We mould and assemble small consumer electronics for several brands. One of them wants a foldable mini camera quadcopter that beginners can carry in a coat pocket.

1. Volume: 100,000 a year.
2. Folded by hand, with its propellers still fitted, it goes into a case of 105 x 80 x 48 mm.
3. Flying mass with battery: 74 g.
4. Flight time: 12 minutes a charge, indoors or outdoors in dry, calm air. Supply: 3.85 V nominal, 11.5 W in hover. Full throttle must lift at least 1.3 times the aircraft's weight.
5. It carries the 1080p camera module that we already buy: 8.5 x 8.5 x 6 mm, 50 degree lens, 12-way ribbon at 0.5 mm pitch. The user tilts it by hand from level to straight down, and it stays where it is put.
6. It answers our 2.4 GHz handset and sends its picture to a phone by Wi-Fi, both within 50 m.
7. The battery comes out without tools, and charges by itself from a 5 V Micro-B lead.
8. It takes the clip-on propeller guards that we have in stock. Each has a forked tongue, 7.8 mm wide and 2.1 mm thick, with 3.2 mm between its prongs and two latch pips 4.4 mm apart.
9. Beginners crash. A 10 N knock on any rotor or foot must break nothing.
10. The owner can change a damaged blade with simple hand tools.
11. Factory cost: 15 dollars at most, without the handset.

Our works have a toolroom, moulding, stamping, turning and heading machines, surface-mount lines, coating, printing and final assembly. Regular suppliers cover castings, springs, motors, optics, cells, rubber goods, cut foam, fasteners and packaging.

# The design

**What the brief fixes**

1. **Loads.** At 74 g, each of four rotors carries 18.5 gf. The knock is far worse: 10 N on a rotor 51 mm from its hinge gives 510 N mm. A foot can also be pushed up or toward the body.

**Getting four rotors into the case**

2. **Arms on two levels.** The front arms fold back by 122 degrees, and the rear arms fold forward by 125 degrees beneath them. On one level they would lie side by side: half body, beam and pod make 14.2 + 9.2 + 14.8 = 38.2 mm a side, and stowed blades add about 5 mm. That makes 86 mm, over the 80 mm limit. The front arms stand 19.2 mm above the rear ones, so the folded rear hubs pass 0.9 mm under the body's shoulders.

3. **Hinged blades.** The rotors are 79 mm across, because ideal hover power falls as diameter grows. Rigid propellers would reach 39 mm beyond the folded rotor axes and make the package about 137 mm long. Each blade therefore turns on a 3 mm pin and stows along its arm; spin throws it straight.

**Turning 11,000 rpm into lift**

4. **Motor along the arm, geared 3 to 1.** Brushed coreless motors, 7 x 16.5 mm, need one transistor each, which serves the cost aim better than brushless motors with their controllers. An upright can would make the pod about 18.5 mm deep. With 7.2 mm of hub above it, that exceeds the 24.3 mm under the shoulders.
   - I estimate 1.4 N mm a rotor in hover. The motor gives 3.7 V / 6,597 rad/s = 0.56 N mm/A, so direct drive would need about 2.6 A.
   - Through 12 and 36 teeth at 85 % it needs 1.4 / (0.56 x 3 x 0.85) + 0.08 = 1.06 A.
   - At the board's 2.4 A limit the rotor gets 3.3 N mm.

5. **Spindle.** A 2 mm stainless shaft runs in two oiled bronze bushes; a rubbing speed of 1.5 m/s, flat out, doesn't call for ball bearings. End play is 0.2 mm. At rest the collar lies on the lower bush and the teeth engage 0.4 mm. Lift raises the crown wheel to its full 0.6 mm, and its hub bears on the upper bush, so lift doesn't pull on the press fit.

6. **Propeller change.** The hub drives on two flats, and one M1 screw clamps it to the shaft's end. Undo it, lift the propeller off, take out two screws from below and the blades are free. The PP blades are 1.2 to 0.8 mm thick with 0.3 mm edges, so that they fill.

**Crashes**

7. **Hinges that give way.** Each arm turns on two moulded stubs drawn together by one screw, which saves a pin and bearings. A pip on a sprung tongue rides over lobes on the arm. The tongue is 10 mm long, 1.7 mm thick and 5 mm high, and bends 0.45 mm at about 6 N. On 30 degree ramps, with friction of 0.3, that holds about 35 N mm, against a rotor reaction of 3.3 N mm at most. A knock in the folding direction releases the arm at under 2 N, by estimate. A squeezed rubber ring takes up the play.

8. **Arm neck.** The drum and neck are only 4.8 mm high, so two 1.5 mm ribs run from the hinge sleeve into the beam. Where they step over the rubber ring, 10 N x 47.4 mm gives roughly 30 MPa. ABS yields near 40 MPa.

9. **Legs on the arm covers.** The front covers carry legs to the floor, and the belly has two small feet. A leg pushed inward by 10 N pulls the cover's nose down with about 16 N, so a hook holds it there, between the guard's prongs.

**Body, camera and battery**

10. **Three layers.** A frame lies between the bottom cover and the upper shell. The rear hinges close between cover and frame, the front ones between frame and shell. Two half shells would leave the battery and the boards without a deck between them.

11. **Camera.** The head lies on 3 mm trunnions in open slots, and prongs of the upper shell keep them down. A 1 mm rubber ring squeezed to 0.8 mm on each side holds the tilt. Fixed stops at level and straight down protect the ribbon.

12. **Battery.** A 730 mAh cell sits in a welded case that slides in at the tail. Its latch frees at about 3 N under the thumb. The charging socket is in the pack's nose, so it can be reached only with the pack out.

13. **Boards and leads.** Control and video have separate boards, linked by three wires. Air slots in belly and tail serve the 0.6 W video chip's heat sink. Motor leads leave each arm by a notch close to the hinge, so folding hardly moves them. Pin 1 is the battery rail on all four motor headers.

**Making**

- Frame, shell, arms, covers, battery case, camera head and power button: ABS, injection moulded, with walls of about 1 mm and 0.7 degree draft. Only the guard sockets and the hollow legs need slides.
- Hubs, caps and crown wheels: PA6, moulded. Pinions: acetal, moulded.
- Blades: PP. Eyes: tinted PC. Camera window: acrylic. All moulded.
- Shafts: stainless wire, cold headed, knurled, tapped and ground with flats.
- Foam pads: die cut. Boards: FR4, surface mounted.
- Bought: motors, bushes, rings, cell, camera module, connectors, board components, lamps, heat sink and 38 screws.
- Leg covers, pod covers, hubs and caps are symmetrical, so one mould of each serves both sides.

**Assembly and service**

1. Press the bushes and gears; fit the motor into each arm, then the shaft, whose wheel lies under the pinion; screw on the cover.
2. Close the propellers, camera head and battery pack on the bench.
3. Lay the rear rings and arms in the bottom cover, add the frame and drive its screws from below.
4. Drop in camera, eyes and boards, then the button and the front rings and arms. Connect the plugs.
5. Close the upper shell from below, fit the propellers, slide in the battery and test each motor's channel.

Service runs in reverse. A motor change goes deep: take off the propeller, open the upper shell to unplug the leads and, for a rear arm, the bottom cover too, lift out the arm, then remove its cover and spindle.

**Check against the brief**

1. Volume: not shown. Moulding, heading and die cutting all suit 100,000 a year, but cavities for 400,000 blades of each hand and line time for 3.8 million screws have to be worked out.
2. Folded size: met, 93.6 x about 70 x 42.6 mm in 105 x 80 x 48 mm. The stowed blades set the width. Rear arms must fold first.
3. Mass: missed. I estimate 81 g. The frame, upper shell, bottom cover and battery case must shed 7 g before release, through thinner walls away from hinges and bosses, with a smaller cell if that falls short; mould filling, stiffness and flight time then have to be worked out again. The model doesn't have these changes yet: it still has the thicker walls and the 730 mAh cell.
4. Hover power: missed. 4 x 1.06 A x 70 % duty plus the boards is about 3.2 A, or 12.3 W. That is at 81 g; reaching 74 g should cure it, since 11.4 W for the motors x (74 / 81)^1.5 + 0.9 W for the boards = 10.9 W. That is only 5 % under the limit and rests on my torque estimate, so it must be measured at 74 g. Flight time: 0.73 Ah / 3.2 A = 13.7 minutes to empty, so 12 minutes takes 88 % of the charge; to be tested. Lift: about 1.5 times the weight at 3.7 V by estimate, against 1.3; to be tested.
5. Camera: range met, 90 degrees between stops. The module's 8.5 x 8.5 mm and 12-way ribbon fit, but it is drawn 6.3 mm deep, not 6; the seat must be matched to the real one. Holding friction to be tested.
6. Link to your handset, radio range of 50 m and video cooling: to be tested.
7. Battery: removal without tools is met; charging is to be tested.
8. Guards: size met, with 0.1 mm a side in an 8 x 2.3 mm slot, a 2.6 mm hook in the 3.2 mm gap and windows 4.4 mm apart for the pips; latching is to be tested.
9. Knock: to be tested. The neck has little margin, less still when a leg's toe is pushed up about 5 mm beyond the rotor axis (about 33 MPa), and the notched drum needs proof: stresses at its notch, the hinge stubs and the cover's hook must be worked out first.
10. Blade change: met, with two driver sizes.
11. Cost: not costed. Parts, moulding and assembly time must be priced against the 15 dollars. Brushed motors, moulded hinges, shared moulds and few slides serve it.

Other trade-offs: nothing is sealed. The four motor plugs are alike, so the channel test must find a swapped one. Drawing the battery is the only hard power cut, even if a motor's transistor fails closed. That stays open: the buyer must say whether a main switch is wanted.

design.py (build123d, millimetres) builds the pieces and their assembly, and ends with product, the parts list, where each made piece names the folder of its shop programs. Its other words: bodies: what moves as one, the first standing still; joins: how the copies of a body hold; joints: a tree, each at 0 in the pose drawn; stops: copies that meet at the end of a range; couples: gears, screws, belts and cables; followers: pushed along until they touch; cables: drawn only; order: each copy with the way it comes from, and how far; show: about six seconds of the product at work; limbs: a latch, tab or flap that bends as part of its piece; yearly: how many are made in a year; spec: the ratings, loads, sizes and flows of such a product; drives: what moves each axis; tools: tool points with their payload; balances: it walks, flies, swims or balances. Part 1 of 3:

FILE: design.py
"""Folding mini camera quadcopter. The nose points to -y, +x is the aircraft's left."""

import functools
import math

from build123d import *


# ---------------------------------------------------------------- mouldings and screws
WALL = 1  # ABS walls and ribs
DRAFT = 0.7  # degrees
PLAY = 0.1  # a side, between mouldings
SCREW = 1.4  # thread-forming pan head screws
PILOT = 1.1
THROUGH = 1.6
HEAD_ROOM = 3.2  # counterbore for the head and a PH0 blade
HEAD_DEEP = 1.2  # floor under a shell screw's head
BOSS = 3.2
SHORT_SCREW = 4
LONG_SCREW = 6
SUNK_SCREW = 6  # countersunk, under the arms
SUNK_HEAD = 2.5
SUNK_BY = 0.15
PAN_HEAD = (2.7, 1.16)  # diameter, height
RECESS_W = 0.35  # cross recess
ROTOR_SCREW = (1, 3, 0.25)  # machine screw in the middle of each hub: diameter, length, pitch
ROTOR_SCREW_HEAD = (2, 0.6)

# ---------------------------------------------------------------- arms: origin on the rotor axis, level with the beam's lower edge, +x outward
# hinge: its place on the body; level: height of the beam's lower edge; reach and offset: from the hinge to the rotor, along and across the beam;
# sweep: direction when open; fold: travel; flare: where the neck leaves the beam's width; step, slant, lean: the drop of the top; heel: the rise of the underside;
# notch: direction of the leads' notch in the drum
FRONT = dict(hinge=(17.5, -21.5), level=24.4, reach=51, offset=2.2, sweep=-34, fold=122, flare=-41, step=-38, slant=27, lean=35, heel=-35.5, notch=144)
REAR = dict(hinge=(18.7, 20.6), level=5.2, reach=49.6, offset=-1.4, sweep=37.5, fold=-125, flare=-43, step=-38.6, slant=-24, lean=18, heel=-31.5, notch=205)
BEAM_W = 9.2
BEAM_H = 10
BEAM_WALL = 1.05  # leaves just the motor's diameter inside
COVER_T = 1.2
BEVEL = 2
NECK_LOW = 1.9
NECK_TOP = 6.7
HEEL_RAMP = 2.4
DRUM_R = 5
DRUM_ROOF = 1.6
JOURNAL = 3.5
NECK_RIBS = (1.25, 1.5)  # their place to each side of the neck's middle, and their thickness
RING_ROOM = 7.3  # the ribs step up over the friction ring
LEAD_NOTCH = 1.8  # the motor leads leave the drum upward, close to its axis
LEAD_SWING = 16  # degrees that the thrust ring keeps clear beyond the notch's travel
THRUST_RIB = (2.75, 1.2)  # reach and thickness
HINGE_RING = (1.5, 1.15)  # friction ring: its cord and the gap that squeezes it
LOBE_R = 5.5
LOBE_PAST = 11.5  # degrees that a lobe stands past the pip when the arm is at its stop
PIP_R = 5.05  # from the hinge to the pip's tip
DETENT_RAMP = 30  # degrees
DETENT_LAND = 0.3
TONGUE = (10, 1.7, 5)  # from its root to the pip, thickness, height
TONGUE_R = 5.65  # from the hinge to its face
TONGUE_TIP = 1.3  # beyond the pip
TONGUE_ROOT = (1.5, 3.4)  # the post that it springs from
TONGUE_SWING = 2.8  # degrees
POD_R = 7.4
POD_NOSE_R = 5.5
POD_NOSE_AT = 3.9
POD_H = 11
POD_BEVEL = 0.8
POD_RECESS = 0.5
CROWN_D = 6.4  # raised ring round the shaft
CROWN_TOP = 11.3
GUARD_SLOT = (8, 2.3)  # width, height
GUARD_LEVEL = 7
GUARD_BACK = 4.3
GUARD_WINDOW = (1.6, 1.6)
GUARD_WINDOW_AT = (5.6, 2.2)
ROOF_PIP = (7, 1.3, 0.3)  # between the windows: place, diameter, height
VENT = (2.1, 1.4)
VENT_FIRST = -10.9
VENT_PITCH = 4.8
VENT_COUNT = 3
VENT_Y = 3.2
EAR_AT = (-6.7, 4.9)
EAR_D = 3.8
EAR_H = 2.6
COLUMN_D = 2.9  # a full wall round the screw
EAR_WEB = 2.6  # ties the two ears across the cover
COVER_SCREW_AT = -28.6
HOOK_X = (6.2, 7.5)  # a hook holds the cover at the pod's nose, between the prongs of a guard
HOOK_W = 2.6
HOOK_BARB = (0.55, 1.2)  # reach and height
DISH_DEEP = 1.8
DISH_R = 6.9
DISH_BEVEL = 1.1
LEG = [(0, -3.8, 1.5), (4, -3.5, 2.5), (6.7, -1.5, 1.6), (6.7, 1.5, 1.6), (4, 3.5, 2.5), (0, 3.8, 1.5)]
LEG_TAPER = 2.1
LEG_CHANNEL = (4.6, 1.7, 11)  # its floor, half its width there, and the flare of its sides
LEG_TOE_R = 0.45

# ---------------------------------------------------------------- rotor drive: the motor lies under the vents and drives a crown wheel
MOTOR_D = 7  # coreless motor 716
MOTOR_L = 16.5
MOTOR_SHAFT = 0.8
MOTOR_SHAFT_OUT = 6.3
MOTOR_NOSE = 2.5
MOTOR_RPM = 63000  # running free on 3.7 V
MOTOR_OHMS = 0.52
MOTOR_LIMIT = 2.4  # amperes: the flight board lets no motor draw more
MOTOR_FACE = -8.4
MOTOR_Z = 5.2
MOTOR_STOP = 2.6  # the ribs before and behind the can end this far over its axis
MOTOR_PAD = (10, 4, 0.8)  # foam, squeezed to 0.5
MOTOR_RESTS = (-10.3, -23)  # saddles on the cover
CRADLES = [VENT_FIRST - (k + 0.5) * VENT_PITCH for k in range(VENT_COUNT - 1)]  # ribs between the vents
MODULE = 0.3
PINION_TEETH = 12
WHEEL_TEETH = 36
PRESSURE_ANGLE = 20
PINION_SHIFT = 0.4
PINION_TIP_R = 2.2
PINION_ROOT_R = 1.5
PINION_L = 3.2
PINION_FROM = -7.6
BACKLASH = 0.04
WHEEL_R = (5.25, 6)  # inner and outer end of the teeth
END_PLAY = 0.2  # at rest the collar lies on the lower bush, with the teeth still engaged; lift raises the wheel by this much, into a full mesh
WHEEL_TIP = 1.6  # below the motor's axis in a full mesh
WHEEL_ROOT = 2.28
WHEEL_WEB = 0.8
WHEEL_HUB = 3.6
SHAFT_D = 2
SHAFT_Z = (-0.5, 15.2)
COLLAR_D = 3
COLLAR_Z = (1.2, 1.9)
SHAFT_FLATS = (1.7, 11.4)  # two flats drive the hub: across them, and where they begin
SHAFT_HOLE = (0.75, 3.4, 2.7)  # tap drill, its depth and the thread's
HUB_FIT = 0.04  # the hub slips on and off by hand
GRIP = 0.04  # interference of the bushes, the motor's saddles and the plugs; each bush is also trapped between its seat and the rotor
KNURL_GRIP = 0.03  # the gears are pressed over straight knurls, which are drawn plain
BUSH_D = 3.5
BUSH_L = 2
BUSH_Z = (-0.8, 8.4)

# ---------------------------------------------------------------- propellers, at the arms' levels
HUB_TOP = 18.2
HUB_W = 6
PIVOT_R = 5.1
CAP_T = 1.2
CAP_HOLE = 3.1
HUB_PLATE = (12.9, 13.8)
HUB_NECK_D = 5.6
HUB_FOOT = 11.6
HUB_POST_D = 4.2
HUB_SPIGOT = 0.3  # the post enters the cap
HUB_WEB = 0.8  # the rotor screw clamps it to the shaft's end
HUB_RIB = 0.9
CAP_RIB = 0.7
CAP_RIM = 0.8
CAP_PANEL_DEEP = 0.15
PIN_D = 3
EYE_D = 5.4
BLADE_T = [(0, 1.2), (9, 1.2), (20, 1), (34, 0.8)]  # x, greatest thickness; enough to fill in PP
BLADE_LAND = 0.3  # what is left of it at both edges
AEROFOIL = [(0, 0), (0.03, 0.5), (0.1, 0.85), (0.3, 1), (0.5, 0.97), (0.7, 0.85), (0.88, 0.55), (1, 0)]  # share of the chord, share of the thickness above the land
BLADE_PLAN = [(0, -1.7), (8.8, -4.8, 6), (34, -3.1, 1.2), (34.4, 2, 1.6), (16, 4.4, 30), (8.6, 7.2, 1.5), (0.6, 2.3)]
BLADE_CHORDS = [(-1, -1.5, 2.2), (2, -2.4, 3.2), (5, -3.5, 5), (8.8, -4.6, 7), (12, -4.6, 5.9), (16, -4.3, 4.6), (22, -3.9, 3.6), (28, -3.5, 2.8), (35, -3, 2)]  # x, leading and trailing edge
BLADE_STATIONS = range(-1, 36, 2)
BLADE_EDGE = -4  # line along the leading edge from which pitch and camber count
BLADE_ROWS = [(-9, 16.2, 0.06, 0.014), (1, 16.2, 0.07, 0.014), (9, 16.2, 0.17, 0.023), (20, 16.1, 0.17, 0.019), (32, 15.9, 0.13, 0.011), (44, 15.7, 0.09, 0.006)]  # x, height, pitch, camber
BLADE_STOPS = (-114, 97.5)  # against the hub

# ---------------------------------------------------------------- body
BELLY_SEAM = 12.2
DECK = 24.3  # underside of the shoulders and roof of the battery bay
DECK_TOP = DECK + WALL
SHOULDER_SEAM = 28
NOSE_SEAM = 30.9
TOP_SEAM = 35.4
NOSE = (11.1, -51)  # corners of the head at the shoulder seam
BROW = (21.4, -42.5)
SHOULDER = (23.5, -20.2, 4)
WAIST = (10.5, -8.2)
HEAD_LEANS = (7, 2, 2, 2, 2, 2, 7, 9)  # each side of the head leans in below the seam
FLANK_FROM = -12.4
FLANK = [(FLANK_FROM, 13.85, 14.1, DECK, 13.8), (-11, 13.85, 14.1, DECK, 13.8), (12.4, 14.15, 14.2, 12.7, 13.15), (38, 14.15, 14.2, 12.7, 12.4)]  # y, half width at the belly seam, widest, its height, at the top seam
CHEEK_W = 13.3  # half width at the nose
CHEEK_LOW = 10
CHEEK_FRONT = (-49.6, -46)  # at the deck and at the underside
CHEEK_R = 6
CHEEK_BEVEL = 1.2
CHEEK_BACK = -36.7
BULKHEAD = -33.4
CHEEK_PLAN = [(10.2, -49.9), (15, -45.6), (15, 0)]  # bevels the cheeks' outer front edges
CHEEK_ROOM = [(10.2, -46.2), (12.3, -44.2), (12.4, -37.8)]
UPPER_ROOM = [(12.9, -15.4), (11.6, 32.8), (9.8, 34.9)]
BAY_SIDE = [(12.5, -32.1), (12.85, FLANK_FROM), (12.4, 31.4)]
FRONT_STOPS = [[(21.6, -34), (22, -32), (16.6, -27), (15.9, -28.2)], [(12.9, -15.4), (15.6, -15.4), (15.6, -13.4), (12.9, -11.4)]]  # for an open and a folded front arm
SHELL_TABS = [(12.5, -4), (12.05, 12), (11.65, 26)]
SHELL_TAB_L = 4
TAIL_SLOT = (34, 37.2)  # notches in the tail's wall run from here to there
TAIL = 36.2
TAIL_CORNER = [(17, 31.9), (13.4, TAIL)]
TAIL_CORNER_LEAN = 5.8
LEDGE_W = 15.9
LEDGE_FROM = 12.4
LEDGE_ROOM_TO = 30.2
LEDGE_TOP = (20.5, 22.4)
LUG = [(14, 12.6), (16.3, 12.6), (23.3, 17, 2.5), (24.2, 26.6, 3.2), (14, 29.4)]
JAMB = [(15.2, 24), (20.5, 26), (19.8, 27.9), (15.2, 29.1)]  # stops a rear arm when it is open
FOLD_JAMB = (13.3, 15.3, 13, 15.4)  # stops it when it is folded: from and to in x, then in y
LUG_TOP = (17.4, 16.2)  # at the ledge and at the tip
LUG_COVE = 1  # blends the lug into the ledge
LEDGE_BEVEL = 0.4
DOME = [(-54, 31.2, 0.001), (-42, 34.7, 0.0068), (-26, 37, 0.0086), (-10, 38.2, 0.009), (12, 38.7, 0.008), (39, 37.9, 0.006)]  # y, height, crown
PANEL = [(-12.2, -42.5, 3.5), (0, -43.9, 40), (12.2, -42.5, 3.5), (9, 45), (-9, 45)]  # its foot, on a plane under the dome
PANEL_FOOT = (34.2, 3.6)  # that plane's height at y = 0, and its tilt
PANEL_LEAN = 35
SPINE_BEVEL = 40
SPINE_CORNER = (33.6, 10.55)  # where the tail's corner begins, and the half width that it leaves
STERN_CORNER = 33.2
PANEL_RISE = (0.75, 0.7, 0.6, 0.5, 0.3, 0.08)
BELLY = [(CHEEK_BACK, 13.4, 9.9), (-30, 13.55, 8.3), (FLANK_FROM, 13.85, 8.2), (2, 14.03, 8), (LEDGE_FROM + 0.5, 14.15, 4.1)]  # y, half width, underside
BELLY_LOW = 4.1
BELLY_BEVEL = 1.4
BELLY_WALL = 1.1
GRILLE = (1.4, 2.6, 5, -28, -14)  # air slots in the belly: width, pitch, count, from, to
TAIL_VENT = (1.3, 30.5)  # the warm air leaves by slots beside the button: width, sill
TAIL_VENTS = (4.3, 6.8, 9.3)
FOOT_AT = (12.3, 17.6)
FOOT_D = 3.2
NOSE_SCREW_AT = (17.6, -37)
TAIL_SCREW_AT = (7.5, 32.7)
DRIVER_HOLE = 3  # under each tail screw
BELLY_SCREW_AT = (8, -31.4)
EYE_X = (11.4, 19.3)
EYE_AT = (15.1, 27.8)  # x, z
EYE_FACE = -49.3
EYE_BLOCK = 5
EYE_PUPIL = 3.2
EYE_STAY = 0.7  # slanting ribs from the block to the corners of its recess
EYE_PLATE = 1.4
EYE_FLANGE = 1
LAMP_D = 3
LAMP_Y = -42
LAMP_PITCH = 2.54
LAMP_L = 5.2
LAMP_FLANGE = (3.8, 1)
LAMP_LEG = (0.5, 0.5, 1.5)

# ---------------------------------------------------------------- camera head: origin on the tilt axis
CAMERA_AT = (0, -42.4, 17.2)
CAMERA_DIP = 9
CAMERA_W = 15.2
CAMERA_H = 11.4
CAMERA_FACE = -7.6
CAMERA_R = 3
CAMERA_TILT = 90
CAMERA_BEVEL = 0.6
CAMERA_RINGS = (6.7, 6, 5.3)
CAMERA_RING = (0.3, 0.08)  # width, depth
WINDOW_D = 8.6
WINDOW_T = 1
WINDOW_SEAT = -5.3
TRUNNION = 3
TRUNNION_END = 10
TILT_RING = (1, 0.8)  # friction ring: its cord and the gap that squeezes it
PEG_AT = 5.9
PEG_D = 1.2
PEG_BOSS = 3
LENS_HOLDER = 8.5
LENS_HOLDER_Y = (-2.4, 1.2)
LENS_BARREL = 6.4
LENS_REST = (2.6, 3.5, 5)  # half width, from, to
RIBBON_WAYS = 12
RIBBON_PITCH = 0.5
RIBBON_T = 0.3
RIBBON_W = (RIBBON_WAYS + 1) * RIBBON_PITCH
RIBBON_LEVEL = 0.8

# ---------------------------------------------------------------- battery module
BATTERY_W = 23
BATTERY_FROM = -22
BATTERY_END = 42
BATTERY_END_W = 16.6
BATTERY_Z = (12, 24.2)
BATTERY_NOSE = (1.5, 3)  # lead-in at each side: across and along
LEAD_IN = 0.7  # under and over the nose, and round the bay's mouth
GRIP_RIB = (13, 1.2, 0.9)  # for the forefinger: width, thickness, height
WELD_BEAD = (0.5, 0.1)  # what the lid's energy director melts down to: width, height
BAY_W = BATTERY_W + 0.5
BAY_RIBS = (-18, -3, 10)
RIB_RAMP = 2.2  # each guide rib slopes toward the mouth over this length
RISER = (12.1, 20.4)  # the rear motors' leads rise here, between two ribs that keep the battery off them
RISER_RIBS = 2.9
RAIL_X = 8.2
RAIL_END = 31
RAIL_TOP = BATTERY_Z[0] - 0.05
CELL = (20, 45, 8)
CELL_FROM = -8.7
CELL_BOARD = (18, 2.6, 4)
CELL_PAD = (16, 24, 1.6)
PAD_R = 1
LATCH_W = 10.8
LATCH_T = 1.4  # about 3 N under the thumb free it
LATCH_ROOT = 21.5
LATCH_CATCH = 34.95  # the barb lies behind the tail's wall
LATCH_BARB = (0.85, 2.4)  # height, ramp
LATCH_LIP = (1.3, 2)  # the thumb lifts the latch by it and draws the pack by it: thickness, depth
LATCH_SCREEN = 2.4
LATCH_SWING = 5.6
CONTACT_Z = 20.9
CONTACT_PITCH = 3
CONTACT_PIN = (1.5, 3.5)
CONTACT_LEAD_IN = 0.45
PLUG = (10, 3)
PLUG_LOW = 17.5
PLUG_KEY = 1.2  # one corner is cut off, in its pocket too
SOCKET = (11, 3.4, 4)
SOCKET_NOSE = 8
CHARGE_BOARD = (17, 8.4)
CHARGE_Z = 15.4
CHARGE_LEDGE = 1.3  # of each edge lies on the tray
CHARGE_PADS = [(-6.1, 2.7), (6.1, 2.7), (6.1, -2.4)]  # cell plus, cell minus, thermistor
CHARGE_LAMP = (-5.4, -2.2)  # under the board, over a hole in the tray
CHARGE_LAMP_HOLE = 1.5
USB = (7.4, 5, 2.6)  # socket for a USB Micro-B plug
USB_MOUTH = (6.9, 1.85, 3.5)
USB_SUNK = 0.3  # behind the pack's nose

# ---------------------------------------------------------------- boards and power button
BOARD_Z = 28
BOARD_T = 0.8
FLIGHT_BOARD = (21, 40)
FLIGHT_AT = 8.5
FLIGHT_HOLES = [(0, -17), (-7.6, 17)]
VIDEO_BOARD = (19, 22)
VIDEO_AT = -23.8
VIDEO_HOLES = [(-7, 8.5), (7, 8.5)]
VIDEO_REST = (8.3, -8)
BOARD_R = 1
BUTTON_D = 4.4
BUTTON_FLANGE = (6, 33.9, 34.8)  # diameter, from, to
BUTTON_STEM = 2
BUTTON_GUIDE = 31
BUTTON_TAB = (34.95, 35.85)
BUTTON_PLAY = 0.25  # before it meets the switch
SWITCH_TRAVEL = 0.2
SWITCH = (4.5, 2.6, 3.3)
BUTTON_Z = BOARD_Z + BOARD_T + SWITCH[2] / 2
SWITCH_AT = (0, 18.2)  # on the flight board
SWITCH_KEY = (2, 0.9, 1.2)
BAROMETER = (2, 2.5, 0.95)
BAROMETER_AT = (0, 12.6)
BAROMETER_FOAM = (5, 5.5, 1.2)  # a collar on the board and a pad on the collar keep the rotors' wash off the sensor
BAROMETER_WINDOW = (2.5, 3, 0.4)  # width, length, corner radius
HEADER_PITCH = 1.25  # PicoBlade wire-to-board connectors
HEADER_H = 4.2
HEADER_W = 3.2
HEADER_END = 1.5
HEADER_FLOOR = 1.2
HEADER_WALL = 0.45
PLUG_OUT = 1
MOTOR_HEADER = (4.2, 4.5, 1.55)  # Pico-EZmate: the plug is pressed in from above, and its leads leave sideways
MOTOR_PITCH = 1.2
MOTOR_PLUG = (3.2, 3.7, 1.2)
MOTOR_HEADERS = [(7.6, -16.4, 0), (-7.6, -16.4, 0), (7.6, 5.6, 180), (-7.6, 5.6, 180)]  # x, y, turn
LAMP_HEADERS = [(7.9, -10.6, 90), (-7.9, -10.6, 90)]
LINK_HEADERS = [(0, -11.8, 0), (0, 8.2, 0)]  # on the flight board, on the video board
SUPPLY_PADS = [(4.5, -11.6), (-4.5, -11.6)]
AERIAL_PADS = [(8.6, 13.4), (8, -3)]  # on the flight board, on the video board
RIBBON_SOCKET = (10.1, 5.6, 2)  # Hirose FH12, 12 ways
RIBBON_SOCKET_AT = (0, -7.4)
VIDEO_CHIP = (5, 5, 0.9)
VIDEO_CHIP_AT = (0, 1)
SINK = (10, 10, 5)
SINK_BASE = 1
SINK_FINS = (5, 0.8)  # count, thickness


# ================================================================ features that the mouldings share
def tan(degrees):
    return math.tan(math.radians(degrees))


def both(half):
    """An outline from its +x half."""
    return [*half, *[(-p[0], *p[1:]) for p in reversed(half)]]


def pair(spot):
    return [tuple(spot[:2]), (-spot[0], spot[1])]


def box(x0, x1, y0, y1, radius=0):
    return [(x0, y0, radius), (x1, y0, radius), (x1, y1, radius), (x0, y1, radius)]


def outline(points, inset=0):
    """The face inside anticlockwise corners (x, y, radius); inset moves all sides in, or each by its own amount."""
    count = len(points)
    insets = inset if isinstance(inset, list) else [inset] * count
    spots = [Vector(p[0], p[1]) for p in points]
    ways = [(spots[(k + 1) % count] - spots[k]).normalized() for k in range(count)]
    corners = []
    for k, point in enumerate(points):
        come, go = ways[k - 1], ways[k]
        turn = come.cross(go).Z
        tip = spots[k] + (go * insets[k - 1] - come * insets[k]) / turn
        radius = point[2] if len(point) > 2 else 0
        if radius:
            radius = max(radius - math.copysign(1, turn) * insets[k], 0.2)
            back = radius * abs(turn) / (1 + come.dot(go))
            inward = (go - come).normalized()
            corners.append([tip - come * back, tip + inward * (math.hypot(radius, back) - radius), tip + go * back])
        else:
            corners.append([tip])
    edges = []
    for corner, following in zip(corners, corners[1:] + corners[:1]):
        if len(corner) == 3:
            edges.append(Edge.make_three_point_arc(*corner))
        edges.append(Edge.make_line(corner[-1], following[0]))
    return Face(Wire(edges))


def prism(shape, z0, z1, draft=0, inset=0, plane=Plane.XY):
    """An outline drawn at z0 and run to z1, leaning in by draft (one angle, or one for each side). shape: corners, or a function of the inset."""
    draw = shape if callable(shape) else functools.partial(outline, shape)
    with BuildPart() as solid:
        start = plane.offset(z0) * draw(inset)
        if draft:
            far = [inset + tan(d) * abs(z1 - z0) for d in draft] if isinstance(draft, tuple) else inset + tan(draft) * abs(z1 - z0)
            loft([start, plane.offset(z1) * draw(far)], ruled=True)
        else:
            extrude(start, z1 - z0, dir=plane.z_dir)
    return solid.part


def posts(spots, d, z0, z1, draft=DRAFT, plane=Plane.XY):
    """Round bosses or holes, d across at z0 and narrowing toward z1."""
    way = plane.z_dir * math.copysign(1, z1 - z0)
    places = [Plane(plane.from_local_coords((*spot, z0)), x_dir=plane.x_dir, z_dir=way) for spot in spots]
    if draft:
        return [Solid.make_cone(d / 2, d / 2 - tan(draft) * abs(z1 - z0), abs(z1 - z0), place) for place in places]
    return [Solid.make_cylinder(d / 2, abs(z1 - z0), place) for place in places]


def pilots(spots, z0, z1):
    """Pilot holes for the screws, with a lead-in at z0."""
    return posts(spots, PILOT, z0, z1) + posts(spots, SCREW, z0, z0 + math.copysign(0.2, z1 - z0), 40)


def screw_seats(spots, face, seat, end):
    """Counterbores from face to seat, and clearance holes on to end."""
    return posts(spots, HEAD_ROOM, seat, face, -DRAFT) + posts(spots, THROUGH, seat, end, 0)


def along_y(sections):
    """A faceted body through sections (y, corners of the +x half from the bottom up)."""
    with BuildPart() as solid:
        loft([Face(Wire.make_polygon([(x, y, z) for x, z in both(half)])) for y, half in sections], ruled=True)
    return solid.part


def sides(shape):
    """A feature on the left, and its mirror image on the right."""
    return [shape, shape.mirror(Plane.YZ)]


def foam_pad(size):
    with BuildPart() as pad:
        with BuildSketch():
            RectangleRounded(*size[:2], PAD_R)
        extrude(amount=size[2])
    return pad.part


ACROSS = Plane.YZ  # side views: (y, z), run along x
FACING = Plane((0, 0, 0), x_dir=(-1, 0, 0), z_dir=(0, 1, 0))  # front views: (-x, z), run along y
BESIDE = Plane.XZ  # an arm's side view: (x, z), run along -y
ORIGIN = [(0, 0)]


# ================================================================ arms
def arm_place(arm, side):
    """Where an arm stands when open; side is 1 on the left and -1 on the right."""
    x, y = arm["hinge"]
    return Location((side * x, y, arm["level"]), (0, 0, arm["sweep"] if side > 0 else 180 - arm["sweep"])) * Pos(arm["reach"], -side * arm["offset"])


def neck_side(arm, way, inset=0):
    """Where one side of the neck leaves the beam, and where it runs into the hinge drum."""
    centre = Vector(-arm["reach"], arm["offset"])
    to_corner = Vector(arm["flare"], way * BEAM_W / 2) - centre
    angle = math.atan2(to_corner.Y, to_corner.X) + way * math.acos(DRUM_R / to_corner.length)
    touch = centre + Vector(math.cos(angle), math.sin(angle)) * (DRUM_R - inset)
    y = way * (BEAM_W / 2 - inset)
    return Vector(touch.X - (y - touch.Y) * math.tan(angle), y), touch


def beam_plan(arm, inset):
    (left, left_touch), (right, right_touch) = neck_side(arm, 1, inset), neck_side(arm, -1, inset)
    with BuildSketch() as plan:
        with BuildLine():
            Polyline(right_touch, right, (0, right.Y), (0, left.Y), left, left_touch)
            ThreePointArc(left_touch, (inset - arm["reach"] - DRUM_R, arm["offset"]), right_touch)
        make_face()
    return plan.face()


def pod_plan(inset):
    big, small = POD_R - inset, POD_NOSE_R - inset
    c = (POD_R - POD_NOSE_R) / POD_NOSE_AT
    s = math.sqrt(1 - c * c)
    a, b = (big * c, big * s), (POD_NOSE_AT + small * c, small * s)
    return Face(Wire([
        Edge.make_three_point_arc(a, (-big, 0), (a[0], -a[1])), Edge.make_line((a[0], -a[1]), (b[0], -b[1])),
        Edge.make_three_point_arc((b[0], -b[1]), (POD_NOSE_AT + small, 0), b), Edge.make_line(b, a)]))


def arm_body(arm, wall=0):
    """Beam, neck, drum and pod as one solid; with wall, the room inside."""
    top, root = BEAM_H - wall, -arm["reach"] - 2 * DRUM_R
    edge = BEAM_W / 2 - BEVEL - tan(DRAFT) * BEAM_H - wall * tan(22.5)
    step = Plane((arm["step"], 0, 0), x_dir=(1, -tan(arm["slant"]), 0), z_dir=(-tan(arm["slant"]), -1, 0))
    rim = POD_H - POD_BEVEL
    with BuildPart() as body:
        add(prism(functools.partial(beam_plan, arm), 0, BEAM_H + 1, DRAFT, wall))
        add(prism(both([(edge + top + 1, -1), (edge, top)]), root, 1, plane=ACROSS), mode=Mode.INTERSECT)
        add(prism([(-30, NECK_TOP), (0, NECK_TOP), (6 * tan(arm["lean"]), NECK_TOP + 6), (-30, NECK_TOP + 6)], -20, 20, 0, -wall, step), mode=Mode.SUBTRACT)
        if wall:
            add(prism(pod_plan, 0, POD_H - POD_RECESS - wall, DRAFT, wall))
        else:
            add(prism(pod_plan, 0, rim, DRAFT))
            add(prism(pod_plan, rim, POD_H, 45, tan(DRAFT) * rim))
    return body.part


def guard_socket(reach=POD_NOSE_AT + POD_NOSE_R + 1):
    """The slot that takes a propeller guard's tongue; it widens toward its mouth."""
    return prism(box(-GUARD_SLOT[0] / 2, GUARD_SLOT[0] / 2, GUARD_LEVEL, GUARD_LEVEL + GUARD_SLOT[1]), GUARD_BACK, reach, -DRAFT, plane=ACROSS)


def vents():
    """Three windows in each bevel; their sills slope inward."""
    low, sill = BEAM_H - BEVEL - 0.4, VENT_Y + VENT[1] / 2 - 0.9
    row = [prism(box(x - VENT[0] / 2, x + VENT[0] / 2, VENT_Y - VENT[1] / 2, sill), low, BEAM_H + 0.1, (-DRAFT, -DRAFT, -45, -DRAFT)) for x in (VENT_FIRST - k * VENT_PITCH for k in range(VENT_COUNT))]
    return row + [vent.mirror(Plane.XZ) for vent in row]


def guard_windows():
    x, y = GUARD_WINDOW_AT
    w, h = GUARD_WINDOW
    return [prism(box(x - w / 2, x + w / 2, way * y - h / 2, way * y + h / 2, 0.3), GUARD_LEVEL + 1, POD_H + 1) for way in (1, -1)]


def motor_room(fit):
    return posts([(0, MOTOR_Z)], MOTOR_D + fit, MOTOR_FACE, MOTOR_FACE - MOTOR_L, 0, ACROSS)


EARS = [(EAR_AT[0], way * EAR_AT[1]) for way in (1, -1)]
COVER_SCREW = [(COVER_SCREW_AT, 0)]


def make_arm(arm):
    hinge = [(-arm["reach"], arm["offset"])]
    inner = BEAM_W / 2 - WALL / 2
    tail = MOTOR_FACE - MOTOR_L
    with BuildPart() as room:
        add(arm_body(arm, BEAM_WALL))
        # Saddles, which the foam pad presses the motor into, and stops before and behind it
        add([prism(box(x - WALL / 2, x + WALL / 2, -inner, inner), MOTOR_Z, BEAM_H, -DRAFT) for x in CRADLES], mode=Mode.SUBTRACT)
        add(motor_room(-GRIP))
        add([prism(box(x, x + WALL, -inner, inner), MOTOR_Z + MOTOR_STOP, BEAM_H) for x in (MOTOR_FACE + 0.05, tail - WALL - 0.05)], mode=Mode.SUBTRACT)
        # Hinge sleeve with its ribs and roof, cover boss, bush housing and guard socket
        add(posts(hinge, JOURNAL + 2 * (PLAY + WALL), NECK_LOW - 2 * PLAY + HINGE_RING[1], NECK_TOP, -DRAFT), mode=Mode.SUBTRACT)
        add([neck_ribs(arm), *posts(hinge, 2 * DRUM_R - WALL, NECK_TOP - DRUM_ROOF, NECK_TOP, -DRAFT)], mode=Mode.SUBTRACT)
        add(posts(COVER_SCREW, BOSS, EAR_H, BEAM_H, -DRAFT), mode=Mode.SUBTRACT)
        add(posts(ORIGIN, BUSH_D + 2 * WALL, BUSH_Z[1] + 0.45, POD_H, -DRAFT), mode=Mode.SUBTRACT)
        add(prism(box(GUARD_BACK - WALL, 2 * POD_R, -POD_R, POD_R), GUARD_LEVEL - WALL - 0.05, POD_H, -DRAFT), mode=Mode.SUBTRACT)
    with BuildPart() as columns:
        x, y = EAR_AT[0], EAR_AT[1] + COLUMN_D / 2
        add(prism(box(x - COLUMN_D / 2, x + COLUMN_D / 2, -y, y, COLUMN_D / 2 - 0.05), EAR_H, BEAM_H, DRAFT))
        add(prism(both([(y + 1, 0), (y + 1, BEAM_H - BEVEL - 1.3), (BEAM_W / 2 - 1, BEAM_H - BEVEL + 0.5)]), x - 2, x + 2, plane=ACROSS), mode=Mode.INTERSECT)
    with BuildPart() as part:
        add(arm_body(arm))
        # Screw columns beside the pod
        add(columns.part)
        # The detent's lobes, for the open and the folded arm
        add(lobes(arm))
        add(room.part, mode=Mode.SUBTRACT)
        add(posts(EARS, EAR_D + 2 * PLAY, EAR_H, -1, -DRAFT), mode=Mode.SUBTRACT)
        add(pilots(EARS + COVER_SCREW, EAR_H, SUNK_BY + SUNK_SCREW + 0.6), mode=Mode.SUBTRACT)
        # The underside rises to the neck
        root = -arm["reach"] - 2 * DRUM_R
        add(prism([(root, -1), (arm["heel"], -1), (arm["heel"], 0), (arm["heel"] - HEEL_RAMP, NECK_LOW), (root, NECK_LOW)], -10, 10, plane=BESIDE), mode=Mode.SUBTRACT)
        # Hinge bore, and the way out for the leads
        add(posts(hinge, JOURNAL + 2 * PLAY, 0, BEAM_H, 0) + posts(hinge, JOURNAL + 0.8, NECK_TOP, NECK_TOP - 0.4, 45), mode=Mode.SUBTRACT)
        add(lead_notch(arm), mode=Mode.SUBTRACT)
        # Pod roof: a shallow dish with a raised ring round the shaft
        add(prism(pod_plan, POD_H - POD_RECESS, POD_H + 0.1, -20, POD_BEVEL + 0.9), mode=Mode.SUBTRACT)
        add(posts(ORIGIN, CROWN_D, POD_H - POD_RECESS, CROWN_TOP, 20))
        add(posts(ORIGIN, SHAFT_D + 0.8, 0, CROWN_TOP, 0) + posts(ORIGIN, BUSH_D - GRIP, 0, BUSH_Z[1] + BUSH_L, 0), mode=Mode.SUBTRACT)
        add(posts([(ROOF_PIP[0], 0)], ROOF_PIP[1], POD_H - POD_RECESS, POD_H - POD_RECESS + ROOF_PIP[2], 20))
        add([guard_socket(), *guard_windows(), *vents()], mode=Mode.SUBTRACT)
        # The cover's hook comes up through the floor of the guard socket
        half = HOOK_W / 2 + PLAY
        add(prism(box(HOOK_X[0] - HOOK_BARB[0], HOOK_X[1] + 0.05, -half, half), GUARD_LEVEL + PLAY, GUARD_LEVEL - 2 * WALL, -DRAFT), mode=Mode.SUBTRACT)
    return part.part


def detent_tooth(tip, foot):
    """The outline of a lobe or a pip, on the +x axis of its hinge."""
    half = DETENT_LAND / 2
    wide = half + abs(tip - foot) / tan(DETENT_RAMP)
    return [(foot, -wide), (tip, -half), (tip, half), (foot, wide)][::1 if tip > foot else -1]


def lobes(arm):
    """The pip stands on the body's side of the hinge; each lobe has just passed it at its end of the fold."""
    past = math.copysign(LOBE_PAST, arm["fold"])
    lobe = prism(detent_tooth(LOBE_R, DRUM_R - 0.3), NECK_LOW, NECK_TOP, 0.5)
    return [lobe.moved(Location((-arm["reach"], arm["offset"], 0), (0, 0, 180 - arm["sweep"] - turn))) for turn in (past, arm["fold"] - past)]


def lead_notch(arm):
    """A slit through the drum's roof and wall; the leads are laid in with their plug on."""
    slit = prism(box(JOURNAL / 2 + 2 * PLAY + WALL, DRUM_R + 1, -LEAD_NOTCH / 2, LEAD_NOTCH / 2), NECK_TOP + PLAY, 0, (-DRAFT, 0, -DRAFT, -DRAFT))
    return slit.moved(Location((-arm["reach"], arm["offset"], 0), (0, 0, arm["notch"])))


def neck_ribs(arm):
    """Two ribs from the hinge sleeve into the beam."""
    middle = [(JOURNAL / 2 + PLAY - arm["reach"], arm["offset"] * (1 - (JOURNAL / 2 + PLAY) / (arm["reach"] + arm["flare"]))), (arm["flare"], 0), (arm["step"] + 3, 0)]
    edge = lambda y: [(x, at + y) for x, at in middle]
    place, thickness = NECK_RIBS
    with BuildPart() as ribs:
        add([prism(edge(y - thickness / 2) + edge(y + thickness / 2)[::-1], NECK_LOW - PLAY, BEAM_H, -DRAFT) for y in (place, -place)])
        add(posts([(-arm["reach"], arm["offset"])], RING_ROOM, NECK_LOW - 2 * PLAY + HINGE_RING[1], 0, -DRAFT), mode=Mode.SUBTRACT)
    return ribs.part


def mirrored(shape, plane):
    with BuildPart() as part:
        add(shape)
        mirror(about=plane, mode=Mode.REPLACE)
    return part.part


@functools.cache
def make_front_left_arm():
    return make_arm(FRONT)


def make_front_right_arm():
    return mirrored(make_front_left_arm(), Plane.XZ)


@functools.cache
def make_rear_left_arm():
    return make_arm(REAR)


def make_rear_right_arm():
    return mirrored(make_rear_left_arm(), Plane.XZ)


def hook():
    """Snaps onto the floor of the guard socket, and takes the pull when a leg is knocked toward the body."""
    (back, front), (reach, height), seat = HOOK_X, HOOK_BARB, GUARD_LEVEL + 0.02
    side = [(back, 0), (front, 0), (front + reach, seat - 1), (front + reach, seat + 0.2), (front - 0.3, seat + height), (back + 0.3, seat + height), (back, COVER_T)]
    with BuildPart() as part:
        add(prism(side, -HOOK_W, HOOK_W, plane=BESIDE))
        add(prism(box(0, 2 * POD_R, -HOOK_W / 2, HOOK_W / 2), 0, POD_H, 0.5), mode=Mode.INTERSECT)
    return part.part


def under_barb():
    half = HOOK_W / 2 + PLAY
    return prism(box(HOOK_X[1], 2 * POD_R, -half, half), GUARD_LEVEL + 0.02, -1, -0.5)


def arm_cover(arm):
    """The plate that closes an arm from below and carries the motor's pad and the lower bush."""
    half = BEAM_W / 2 - BEAM_WALL - PLAY
    with BuildPart() as cover:
        add(prism(box(arm["heel"], 0, -half, half), 0, COVER_T, DRAFT))
        add(prism(pod_plan, 0, COVER_T, DRAFT, BEAM_WALL + PLAY))
        add(posts(ORIGIN, 2 * DISH_R, 0, DISH_BEVEL - DISH_DEEP, 0) + posts(ORIGIN, 2 * DISH_R, DISH_BEVEL - DISH_DEEP, -DISH_DEEP, 45))
        add(posts(ORIGIN, 2 * (DISH_R - DISH_BEVEL) - 1.4, BUSH_Z[0], COVER_T + 0.1, -5), mode=Mode.SUBTRACT)
        add(posts(ORIGIN, BUSH_D + 2 * WALL, BUSH_Z[0], BUSH_Z[0] + BUSH_L - 0.2))
        add(posts(ORIGIN, BUSH_D - GRIP, BUSH_Z[0], BUSH_Z[0] + BUSH_L, 0), mode=Mode.SUBTRACT)
        add(posts(EARS + COVER_SCREW, EAR_D, 0, EAR_H - 0.3, 0) + posts(EARS + COVER_SCREW, EAR_D, EAR_H - 0.3, EAR_H, 45))
        add(prism(box(EAR_AT[0] - EAR_WEB / 2, EAR_AT[0] + EAR_WEB / 2, -EAR_AT[1], EAR_AT[1]), 0, COVER_T + 0.5, DRAFT))
        # The hook, and the notch under its barb through which the mould reaches
        add(hook())
        add(under_barb(), mode=Mode.SUBTRACT)
        # Saddles that catch the motor in a hard landing
        add([prism(box(x - WALL / 2, x + WALL / 2, -half + 0.4, half - 0.4), COVER_T, MOTOR_Z - 2, DRAFT) for x in MOTOR_RESTS])
        add(motor_room(2 * PLAY), mode=Mode.SUBTRACT)
    return cover.part


def cover_screw_seats():
    spots, mouth = EARS + COVER_SCREW, SUNK_HEAD + 2 * SUNK_BY
    return posts(spots, mouth, 0, mouth / 2 - 0.5, 45) + posts(spots, THROUGH, 0, EAR_H, 0)


def make_pod_cover():
    with BuildPart() as cover:
        add(arm_cover(REAR))
        add(cover_screw_seats(), mode=Mode.SUBTRACT)
    return cover.part


def leg_channel(mouth=-1.5):
    """The hollow in the back of a leg."""
    top, sole = -DISH_DEEP - 0.3, COVER_T - FRONT["level"]
    floor, half, flare = LEG_CHANNEL
    sections = []
    for x in (floor, mouth):
        wide, rise = half + (floor - x) * tan(flare), (floor - x) * tan(DRAFT)
        narrow = wide - (top - sole) * tan(LEG_TAPER)
        sections.append(ACROSS.offset(x) * outline(both([(narrow, sole - rise), (wide, top + rise)])))
    with BuildPart() as channel:
        loft(sections, ruled=True)
    return channel.part


def make_leg_cover():
    with BuildPart() as leg:
        add(prism(LEG, 0, -FRONT["level"], LEG_TAPER))
        fillet(leg.faces().sort_by(Axis.Z)[0].edges(), LEG_TOE_R)
        add(posts(ORIGIN, 2 * (DISH_R - DISH_BEVEL) - 0.4, -DISH_DEEP + 0.3, 1, 0), mode=Mode.SUBTRACT)
        add(arm_cover(FRONT))
        add([leg_channel(), *cover_screw_seats()], mode=Mode.SUBTRACT)
    return leg.part


# ================================================================ rotor drive
def make_motor_can():
    with BuildPart() as can:
        with Locations((0, 0, -MOTOR_L / 2)):
            Cylinder(MOTOR_D / 2, MOTOR_L)
        fillet(can.edges().group_by(Axis.Z)[-1], 0.4)
        with Locations((0, 0, 0.2)):
            Cylinder(MOTOR_NOSE / 2, 0.6)
        with Locations((0, 0, -MOTOR_L)):
            Cylinder(MOTOR_D / 2 - 0.5, 0.8, mode=Mode.SUBTRACT)
        with Locations((0, 0, 0.5)):
            Hole(MOTOR_SHAFT / 2 + 0.03, MOTOR_L - 1.5)
    return can.part


def make_motor_pad():
    return foam_pad(MOTOR_PAD)


def make_motor_shaft():
    with BuildPart() as shaft:
        with Locations((0, 0, MOTOR_SHAFT_OUT)):
            Cylinder(MOTOR_SHAFT / 2, MOTOR_SHAFT_OUT + MOTOR_L - 3, align=(Align.CENTER, Align.CENTER, Align.MAX))
        chamfer(shaft.edges().group_by(Axis.Z)[-1], 0.1)
    return shaft.part


GEAR_RATIO = WHEEL_TEETH / PINION_TEETH
BASE_R = MODULE * PINION_TEETH / 2 * math.cos(math.radians(PRESSURE_ANGLE))


def half_tooth(radius):
    """Half the angle that a pinion tooth covers at this radius, in radians."""
    involute = lambda angle: math.tan(angle) - angle
    at_pitch = (math.pi / 2 + 2 * PINION_SHIFT * tan(PRESSURE_ANGLE)) / PINION_TEETH
    return at_pitch + involute(math.radians(PRESSURE_ANGLE)) - involute(math.acos(min(BASE_R / radius, 1)))


def make_pinion():
    radii = [BASE_R + (PINION_TIP_R - BASE_R) * k / 2 for k in range(3)]
    spot = lambda r, angle: (r * math.cos(angle), r * math.sin(angle))
    with BuildPart() as pinion:
        with BuildSketch():
            with BuildLine():
                for k in range(PINION_TEETH):
                    middle, pitch = 2 * math.pi * k / PINION_TEETH, 2 * math.pi / PINION_TEETH
                    for way in (-1, 1):
                        Line(spot(PINION_ROOT_R, middle + way * half_tooth(BASE_R)), spot(BASE_R, middle + way * half_tooth(BASE_R)))
                        ThreePointArc(*[spot(r, middle + way * half_tooth(r)) for r in radii])
                    ThreePointArc(*[spot(PINION_TIP_R, middle + way * half_tooth(PINION_TIP_R)) for way in (-1, 0, 1)])
                    ThreePointArc(*[spot(PINION_ROOT_R, middle + turn) for turn in (half_tooth(BASE_R), pitch / 2, pitch - half_tooth(BASE_R))])
            make_face()
        extrude(amount=PINION_L)
        add(posts(ORIGIN, MOTOR_SHAFT - KNURL_GRIP, 0, PINION_L, 0) + posts(ORIGIN, MOTOR_SHAFT + 0.2, 0, 0.2, 35), mode=Mode.SUBTRACT)
    return pinion.part

def crown_gap(radius):
    """The gap between two crown teeth: at each radius it is the rack that the pinion rolls on."""
    rolling = radius / GEAR_RATIO
    flank = math.tan(math.acos(BASE_R / rolling))
    half = lambda depth: rolling * half_tooth(rolling) + BACKLASH / 2 + (rolling - depth) * flank
    return ACROSS.offset(radius) * outline(both([(half(depth), MOTOR_Z - END_PLAY - depth) for depth in (WHEEL_ROOT, WHEEL_TIP - 0.02)]))


def make_crown_wheel():
    low, tips, top = COLLAR_Z[1], MOTOR_Z - END_PLAY - WHEEL_TIP, BUSH_Z[1] - END_PLAY
    bore, hub = (SHAFT_D - KNURL_GRIP) / 2, WHEEL_HUB / 2
    with BuildPart() as gap:
        loft([crown_gap(WHEEL_R[0] - 0.08), crown_gap(WHEEL_R[1] + 0.05)], ruled=True)
    with BuildPart() as wheel:
        with BuildSketch(Plane.XZ):
            Polygon((bore + 0.15, low), (WHEEL_R[1], low), (WHEEL_R[1], tips), (WHEEL_R[0], tips), (WHEEL_R[0], low + WHEEL_WEB),
                    (hub + 0.4, low + WHEEL_WEB), (hub + 0.1, low + WHEEL_WEB + 0.3), (hub, top), (bore, top), (bore, low + 0.2), align=None)
        revolve(axis=Axis.Z)
        with PolarLocations(0, WHEEL_TEETH):
            add(gap.part, mode=Mode.SUBTRACT)
    return wheel.part


SHAFT_PROFILE = [(0, SHAFT_Z[0]), (SHAFT_D / 2 - 0.15, SHAFT_Z[0]), (SHAFT_D / 2, SHAFT_Z[0] + 0.2), (SHAFT_D / 2, COLLAR_Z[0]),
                 (COLLAR_D / 2 - 0.1, COLLAR_Z[0]), (COLLAR_D / 2, COLLAR_Z[0] + 0.1), (COLLAR_D / 2, COLLAR_Z[1] - 0.1), (COLLAR_D / 2 - 0.1, COLLAR_Z[1]),
                 (SHAFT_D / 2, COLLAR_Z[1]), (SHAFT_D / 2, SHAFT_Z[1] - 0.2), (SHAFT_D / 2 - 0.1, SHAFT_Z[1]), (0, SHAFT_Z[1])]


def beside_flats(across, z0, z1):
    """What two flats take from a round."""
    return [prism(box(-SHAFT_D, SHAFT_D, *sorted((way * across / 2, way * SHAFT_D))), z0, z1) for way in (1, -1)]


def make_rotor_shaft():
    drill, deep, tapped = SHAFT_HOLE
    end = SHAFT_Z[1]
    with BuildPart() as shaft:
        with BuildSketch(Plane.XZ):
            Polygon(*SHAFT_PROFILE, align=None)
        revolve(axis=Axis.Z)
        add(beside_flats(*SHAFT_FLATS, end), mode=Mode.SUBTRACT)
        # Tapped hole for the rotor screw
        add(posts(ORIGIN, ROTOR_SCREW[0], end, end - tapped, 0) + posts(ORIGIN, drill, end, end - deep, 0), mode=Mode.SUBTRACT)
    return shaft.part


def make_bush():
    with BuildPart() as bush:
        Cylinder(BUSH_D / 2, BUSH_L, align=(Align.CENTER, Align.CENTER, Align.MIN))
        Cylinder(SHAFT_D / 2 + 0.02, 2 * BUSH_L, mode=Mode.SUBTRACT)
        chamfer(bush.edges().filter_by(GeomType.CIRCLE), 0.12)
    return bush.part


# ================================================================ propellers
PIVOTS = pair((PIVOT_R, 0))
CAP_LOW = HUB_TOP - CAP_T
ROTOR_SEAT = SHAFT_Z[1] + HUB_WEB


def make_hub():
    with BuildPart() as bore:
        add(posts(ORIGIN, SHAFT_D + HUB_FIT, HUB_FOOT, SHAFT_Z[1], 0))
        add(beside_flats(SHAFT_FLATS[0] + HUB_FIT, HUB_FOOT, SHAFT_Z[1]), mode=Mode.SUBTRACT)
        add(posts(ORIGIN, SHAFT_D + 0.6, HUB_FOOT, HUB_FOOT + 0.5, 45))
    with BuildPart() as hub:
        with BuildSketch(Plane.XY.offset(HUB_PLATE[0])):
            SlotCenterToCenter(2 * PIVOT_R, HUB_W)
        extrude(amount=HUB_PLATE[1] - HUB_PLATE[0])
        chamfer(hub.faces().sort_by(Axis.Z)[0].edges(), 0.2)
        # Post round the shaft, with a rib to each edge of the plate; its top locates the cap
        add(posts(ORIGIN, HUB_POST_D, HUB_PLATE[1], CAP_LOW + HUB_SPIGOT))
        add(prism(box(-HUB_RIB / 2, HUB_RIB / 2, 0.35 - HUB_W / 2, HUB_W / 2 - 0.35, 0.4), HUB_PLATE[1], CAP_LOW, DRAFT))
        # Neck, and a cup round each screw head
        add(posts(ORIGIN, HUB_NECK_D, HUB_PLATE[0], HUB_FOOT, 3) + posts(PIVOTS, HEAD_ROOM + 1.6, HUB_PLATE[0], HUB_PLATE[0] - 0.7, 3))
        add(screw_seats(PIVOTS, HUB_FOOT, HUB_PLATE[0], HUB_PLATE[1]), mode=Mode.SUBTRACT)
        # A blind bore on the shaft's flats, and the rotor screw's seat above it: undone, it lets the propeller lift off for a change of blades
        add(bore.part, mode=Mode.SUBTRACT)
        add(posts(ORIGIN, ROTOR_SCREW[0] + PLAY, SHAFT_Z[1], ROTOR_SEAT, 0) + posts(ORIGIN, ROTOR_SCREW_HEAD[0] + 0.4, ROTOR_SEAT, HUB_TOP, -DRAFT), mode=Mode.SUBTRACT)
    return hub.part


def make_hub_cap():
    with BuildPart() as cap:
        with BuildSketch(Plane.XY.offset(CAP_LOW)):
            SlotCenterToCenter(2 * PIVOT_R, HUB_W)
        extrude(amount=CAP_T)
        fillet(cap.faces().sort_by(Axis.Z)[-1].edges(), 0.35)
        # Shallow panels inside a rim, parted by ribs
        with BuildSketch(Plane.XY.offset(HUB_TOP)):
            SlotCenterToCenter(2 * PIVOT_R, HUB_W - 2 * CAP_RIM)
            Circle(CAP_HOLE / 2 + 0.9, mode=Mode.SUBTRACT)
            Rectangle(4 * PIVOT_R, CAP_RIB, mode=Mode.SUBTRACT)
            with Locations(*PIVOTS):
                Rectangle(CAP_RIB, HUB_W, mode=Mode.SUBTRACT)
        extrude(amount=-CAP_PANEL_DEEP, mode=Mode.SUBTRACT)
        add(posts(PIVOTS, PIN_D, CAP_LOW, HUB_PLATE[1], 0.5))
        add(posts(ORIGIN, HUB_POST_D, CAP_LOW, CAP_LOW + HUB_SPIGOT + 0.03, 0), mode=Mode.SUBTRACT)
        add(posts(ORIGIN, CAP_HOLE, CAP_LOW, HUB_TOP, 0) + pilots(PIVOTS, HUB_PLATE[1], HUB_PLATE[0] + SHORT_SCREW + 0.5), mode=Mode.SUBTRACT)
    return cap.part


def between(rows, x):
    """The values of a table at x, on straight lines from row to row."""
    low, high = next(((a, b) for a, b in zip(rows, rows[1:]) if x <= b[0]), rows[-2:])
    return [a + (b - a) * (x - low[0]) / (high[0] - low[0]) for a, b in zip(low[1:], high[1:])]


def camber_line(x, y):
    """The height of a blade's twisted middle surface."""
    height, pitch, camber = between(BLADE_ROWS, x)
    return height - pitch * (y - BLADE_EDGE) - camber * (y - BLADE_EDGE) ** 2


def aerofoil(x, lead, trail):
    """A section with a round nose and a fine tail; its lands run on past both edges, where the outline trims them."""
    thickest, = between(BLADE_T, x)
    stations = [(lead + share * (trail - lead), BLADE_LAND + full * (thickest - BLADE_LAND)) for share, full in [(-0.15, 0), (-0.05, 0), *AEROFOIL, (1.15, 0)]]
    upper, lower = ([Vector(x, y, camber_line(x, y) + way * thick / 2) for y, thick in stations] for way in (1, -1))
    knots = [0, 0.1, 0.15, *[0.15 + share for share, _ in AEROFOIL[1:]], 1.3]
    return Face(Wire([Edge.make_spline(upper, parameters=knots), Edge.make_line(upper[-1], lower[-1]), Edge.make_spline(lower, parameters=knots), Edge.make_line(lower[0], upper[0])]))


@functools.cache
def make_blade_a():
    """Turns clockwise, seen from above. The origin lies on its pivot."""
    with BuildPart() as blade:
        loft([aerofoil(x, *between(BLADE_CHORDS, x)) for x in BLADE_STATIONS])
        add(prism(BLADE_PLAN, 0, HUB_TOP), mode=Mode.INTERSECT)
        add(posts(ORIGIN, EYE_D, HUB_PLATE[1] + PLAY, CAP_LOW - PLAY, 0))
        add(posts(ORIGIN, PIN_D + 2 * PLAY, HUB_PLATE[0], HUB_TOP, 0), mode=Mode.SUBTRACT)
    return blade.part


def make_blade_b():
    return mirrored(make_blade_a(), Plane.XZ)


# ================================================================ body
HEAD = both([NOSE, BROW, SHOULDER, WAIST])
TAIL_PLAN = both([(TAIL_CORNER[0][0], FLANK_FROM - 1), *TAIL_CORNER])
FRONT_FLOOR = FRONT["level"] + NECK_LOW - 2 * PLAY  # the hinge pockets
FRONT_ROOF = FRONT["level"] + NECK_TOP + 2 * PLAY
REAR_FLOOR = REAR["level"] + NECK_LOW - 2 * PLAY
STUB = 1.8  # each journal is two stubs that one screw draws together
SLOT_W = CAMERA_W / 2 + TILT_RING[1]  # half the gap between the cheeks
SLOT_FRONT = CAMERA_AT[1] - CAMERA_H / 2 - 0.3
BOSS_SEAT = 27.2  # the frame's bosses meet the upper shell's here
BROW_WAY = (Vector(*BROW) - Vector(*NOSE)).normalized()
BROW_PLANE = Plane((*NOSE, SHOULDER_SEAM), x_dir=BROW_WAY, z_dir=(-BROW_WAY.Y, BROW_WAY.X, tan(HEAD_LEANS[0])))  # its normal points inward


def head(z0, z1, inset=0):
    """The frame's head between two heights; its sides lean in downward."""
    with BuildPart() as solid:
        loft([Pos(0, 0, z) * outline(HEAD, [inset + tan(lean) * (SHOULDER_SEAM - z) for lean in HEAD_LEANS]) for z in (z0, z1)], ruled=True)
    return solid.part


def neck_sweep(arm, z0, z1, draft=0):
    """The room that the left arm's neck swings through; its two straight sides are the stops."""
    hinge = Vector(*arm["hinge"])
    way = 1 if arm["fold"] > 0 else -1
    ends = []
    for side, turn in ((-way, 0), (way, arm["fold"])):
        corner, touch = [(p + Vector(arm["reach"], -arm["offset"])).rotate(Axis.Z, arm["sweep"] + turn) + hinge for p in neck_side(arm, side)]
        beam = Vector(1, 0).rotate(Axis.Z, arm["sweep"] + turn)
        ends.append([touch, corner, corner + beam * 12])
    far = hinge + Vector(30, 0).rotate(Axis.Z, arm["sweep"] + arm["fold"] / 2)
    corners = [(p.X, p.Y) for p in (*ends[0], far, *reversed(ends[1]))][::way]
    return [prism(corners, z0, z1, draft), *posts([arm["hinge"]], 2 * TONGUE_R, z0, z1, draft)]


def hull():
    with BuildPart() as solid:
        add(along_y([(y, [(low, BELLY_SEAM), (wide, at), (top, TOP_SEAM)]) for y, low, wide, at, top in FLANK]))
        # The stepped ledges and the lugs over the rear hinges
        add(ledge())
        add(prism(TAIL_PLAN, BELLY_SEAM, TOP_SEAM, (0, TAIL_CORNER_LEAN, DRAFT, TAIL_CORNER_LEAN, 0, 0)), mode=Mode.INTERSECT)
        add(sides(lug()) + sides(lug_cove()))
    return solid.part


def lug_cove():
    x, z = LEDGE_W - 0.15, LUG_TOP[0] - 0.3
    with BuildPart() as cove:
        add(prism([(x - 0.5, z - 0.3), (x + 2 * LUG_COVE, z - 0.3), (x + 2 * LUG_COVE, z), (x, z + 0.2, LUG_COVE), (x, z + 2 * LUG_COVE), (x - 0.5, z + 2 * LUG_COVE)], -40, 0, plane=BESIDE))
        add(prism(LUG, BELLY_SEAM, DECK - 4, 2, 0.4), mode=Mode.INTERSECT)
    return cove.part


def ledge(wall=0):
    with BuildPart() as solid:
        plan = both([(LEDGE_W, LEDGE_FROM), (LEDGE_W, LEDGE_ROOM_TO if wall else TAIL + 1)])
        add(prism(plan, BELLY_SEAM, DECK, 1, wall))
        add(prism([(LEDGE_FROM - 1, 0), (TAIL + 2, 0), (TAIL + 2, LEDGE_TOP[1] - wall), (LEDGE_FROM - 1, LEDGE_TOP[0] - wall)], -20, 20, plane=ACROSS), mode=Mode.INTERSECT)
        if not wall:
            chamfer(solid.faces().sort_by(Axis.Z)[-1].edges().filter_by(lambda edge: abs(edge.center().X) > 1), LEDGE_BEVEL)
    return solid.part


def lug(wall=0):
    with BuildPart() as solid:
        add(prism([(p[0] - 2 * wall * (p[0] < LEDGE_W), *p[1:]) for p in LUG], BELLY_SEAM, DECK - 5, 2, wall))
        add(prism([(10, 0), (25, 0), (25, LUG_TOP[1] - wall), (LEDGE_W - 1, LUG_TOP[0] - wall), (10, LUG_TOP[0] - wall)], -40, 0, plane=BESIDE), mode=Mode.INTERSECT)
        if not wall:
            chamfer([e for e in solid.faces().filter_by(lambda f: 0.9 < f.normal_at().Z < 0.999)[0].edges() if e.center().X > LEDGE_W + 0.6], 0.35)
    return solid.part


def cheek_profile(wall=0):
    """The cheeks and the lower flanks, seen from the side."""
    (top, low), back = CHEEK_FRONT, CHEEK_BACK - PLAY
    corners = [(low, CHEEK_LOW, CHEEK_R), (back, CHEEK_LOW), (back, BELLY_SEAM), (0, BELLY_SEAM), (0, DECK + 3), (top + (top - low) * 3 / (DECK - CHEEK_LOW), DECK + 3)]
    return prism(corners, -20, 20, 0, wall, ACROSS)


def chin():
    """The cheeks and the lower flanks under the shoulders."""
    with BuildPart() as solid:
        add(along_y([(y, [(x - 0.25 - CHEEK_BEVEL, CHEEK_LOW - 0.1), (x - 0.25, CHEEK_LOW + CHEEK_BEVEL), (x, DECK)]) for y, x in ((-53, CHEEK_W), (FLANK_FROM, FLANK[0][2]))]))
        add(prism(both(CHEEK_PLAN), DECK, CHEEK_LOW - 1, (10, 0, 0, 0, 10, 0)), mode=Mode.INTERSECT)
        add(cheek_profile(), mode=Mode.INTERSECT)
    return solid.part


def upper_room(inset=0):
    """The room over the deck, behind the head."""
    return prism(both(UPPER_ROOM), TOP_SEAM + 0.5, DECK_TOP + inset, DRAFT, inset)


def bay(inset=0):
    """The room under the deck: it takes the battery and the rear arms' leads."""
    half = [*BAY_SIDE, (BAY_W / 2, BAY_SIDE[-1][1] + 0.1), (BAY_W / 2, TAIL + 3)]
    return prism(both(half), DECK - inset, CHEEK_LOW, -DRAFT, inset)


def cheek_rooms(inset=0):
    plan = [(SLOT_W + WALL, CHEEK_ROOM[0][1]), *CHEEK_ROOM, (SLOT_W + WALL, CHEEK_ROOM[-1][1])]
    with BuildPart() as room:
        add(prism(plan, DECK_TOP + 1, CHEEK_LOW + CHEEK_BEVEL + 0.5 + inset, DRAFT, inset))
        add(cheek_profile(WALL + inset), mode=Mode.INTERSECT)
        add(prism(box(SLOT_W + WALL + 0.05, CHEEK_ROOM[1][0], CHEEK_BACK - 2, BULKHEAD + 0.2), DECK_TOP + 1, BELLY_SEAM + 1 + inset, DRAFT, inset))
    return sides(room.part)


def camera_slot():
    """The gap between the cheeks. It is open through the deck, where the camera goes in; the lip in front stops the camera level."""
    top = SLOT_W - tan(DRAFT) * (DECK_TOP - CAMERA_AT[2])
    with BuildPart() as slot:
        add(prism(box(-top, top, -60, BULKHEAD), DECK_TOP, CHEEK_LOW - 1, -DRAFT))
        add(prism(box(-20, 20, -61, SLOT_FRONT), CAMERA_AT[2] + CAMERA_H / 2 - 0.04, DECK_TOP + 1, -DRAFT), mode=Mode.SUBTRACT)
    return slot.part


def trunnion_slots():
    y, z = CAMERA_AT[1:]
    r = TRUNNION / 2 + PLAY
    with BuildPart() as slot:
        add(posts([(y, z)], 2 * r, SLOT_W - 0.4, TRUNNION_END + 0.5, 0, ACROSS))
        add(prism([(y - r, z), (y + r, z), (y + r + 0.3, DECK_TOP + 1), (y - r - 0.3, DECK_TOP + 1)], SLOT_W - 0.4, TRUNNION_END + 0.5, plane=ACROSS))
    return sides(slot.part)


def brow_layer(near, far, x0, x1, z0, z1, radius=0):
    """A patch of the left brow between two depths under its face, with edges that run along y."""
    with BuildPart() as patch:
        add(prism(box(-x1, -x0, z0, z1, radius), -60, -35, plane=FACING))
        add(prism(box(-30, 30, -30, 30), near, far, plane=BROW_PLANE), mode=Mode.INTERSECT)
    return patch.part


def eye_opening(z0, z1):
    return sides(brow_layer(-2, EYE_PLATE + 0.05, EYE_X[0] - 0.05, EYE_X[1] + 0.05, z0, z1))


def button_notch(d, y0, y1):
    r = d / 2 + PLAY
    return prism(both([(r, BUTTON_Z - r, r - 0.05), (r + 0.15, TOP_SEAM + 1)]), y0, y1, plane=FACING)
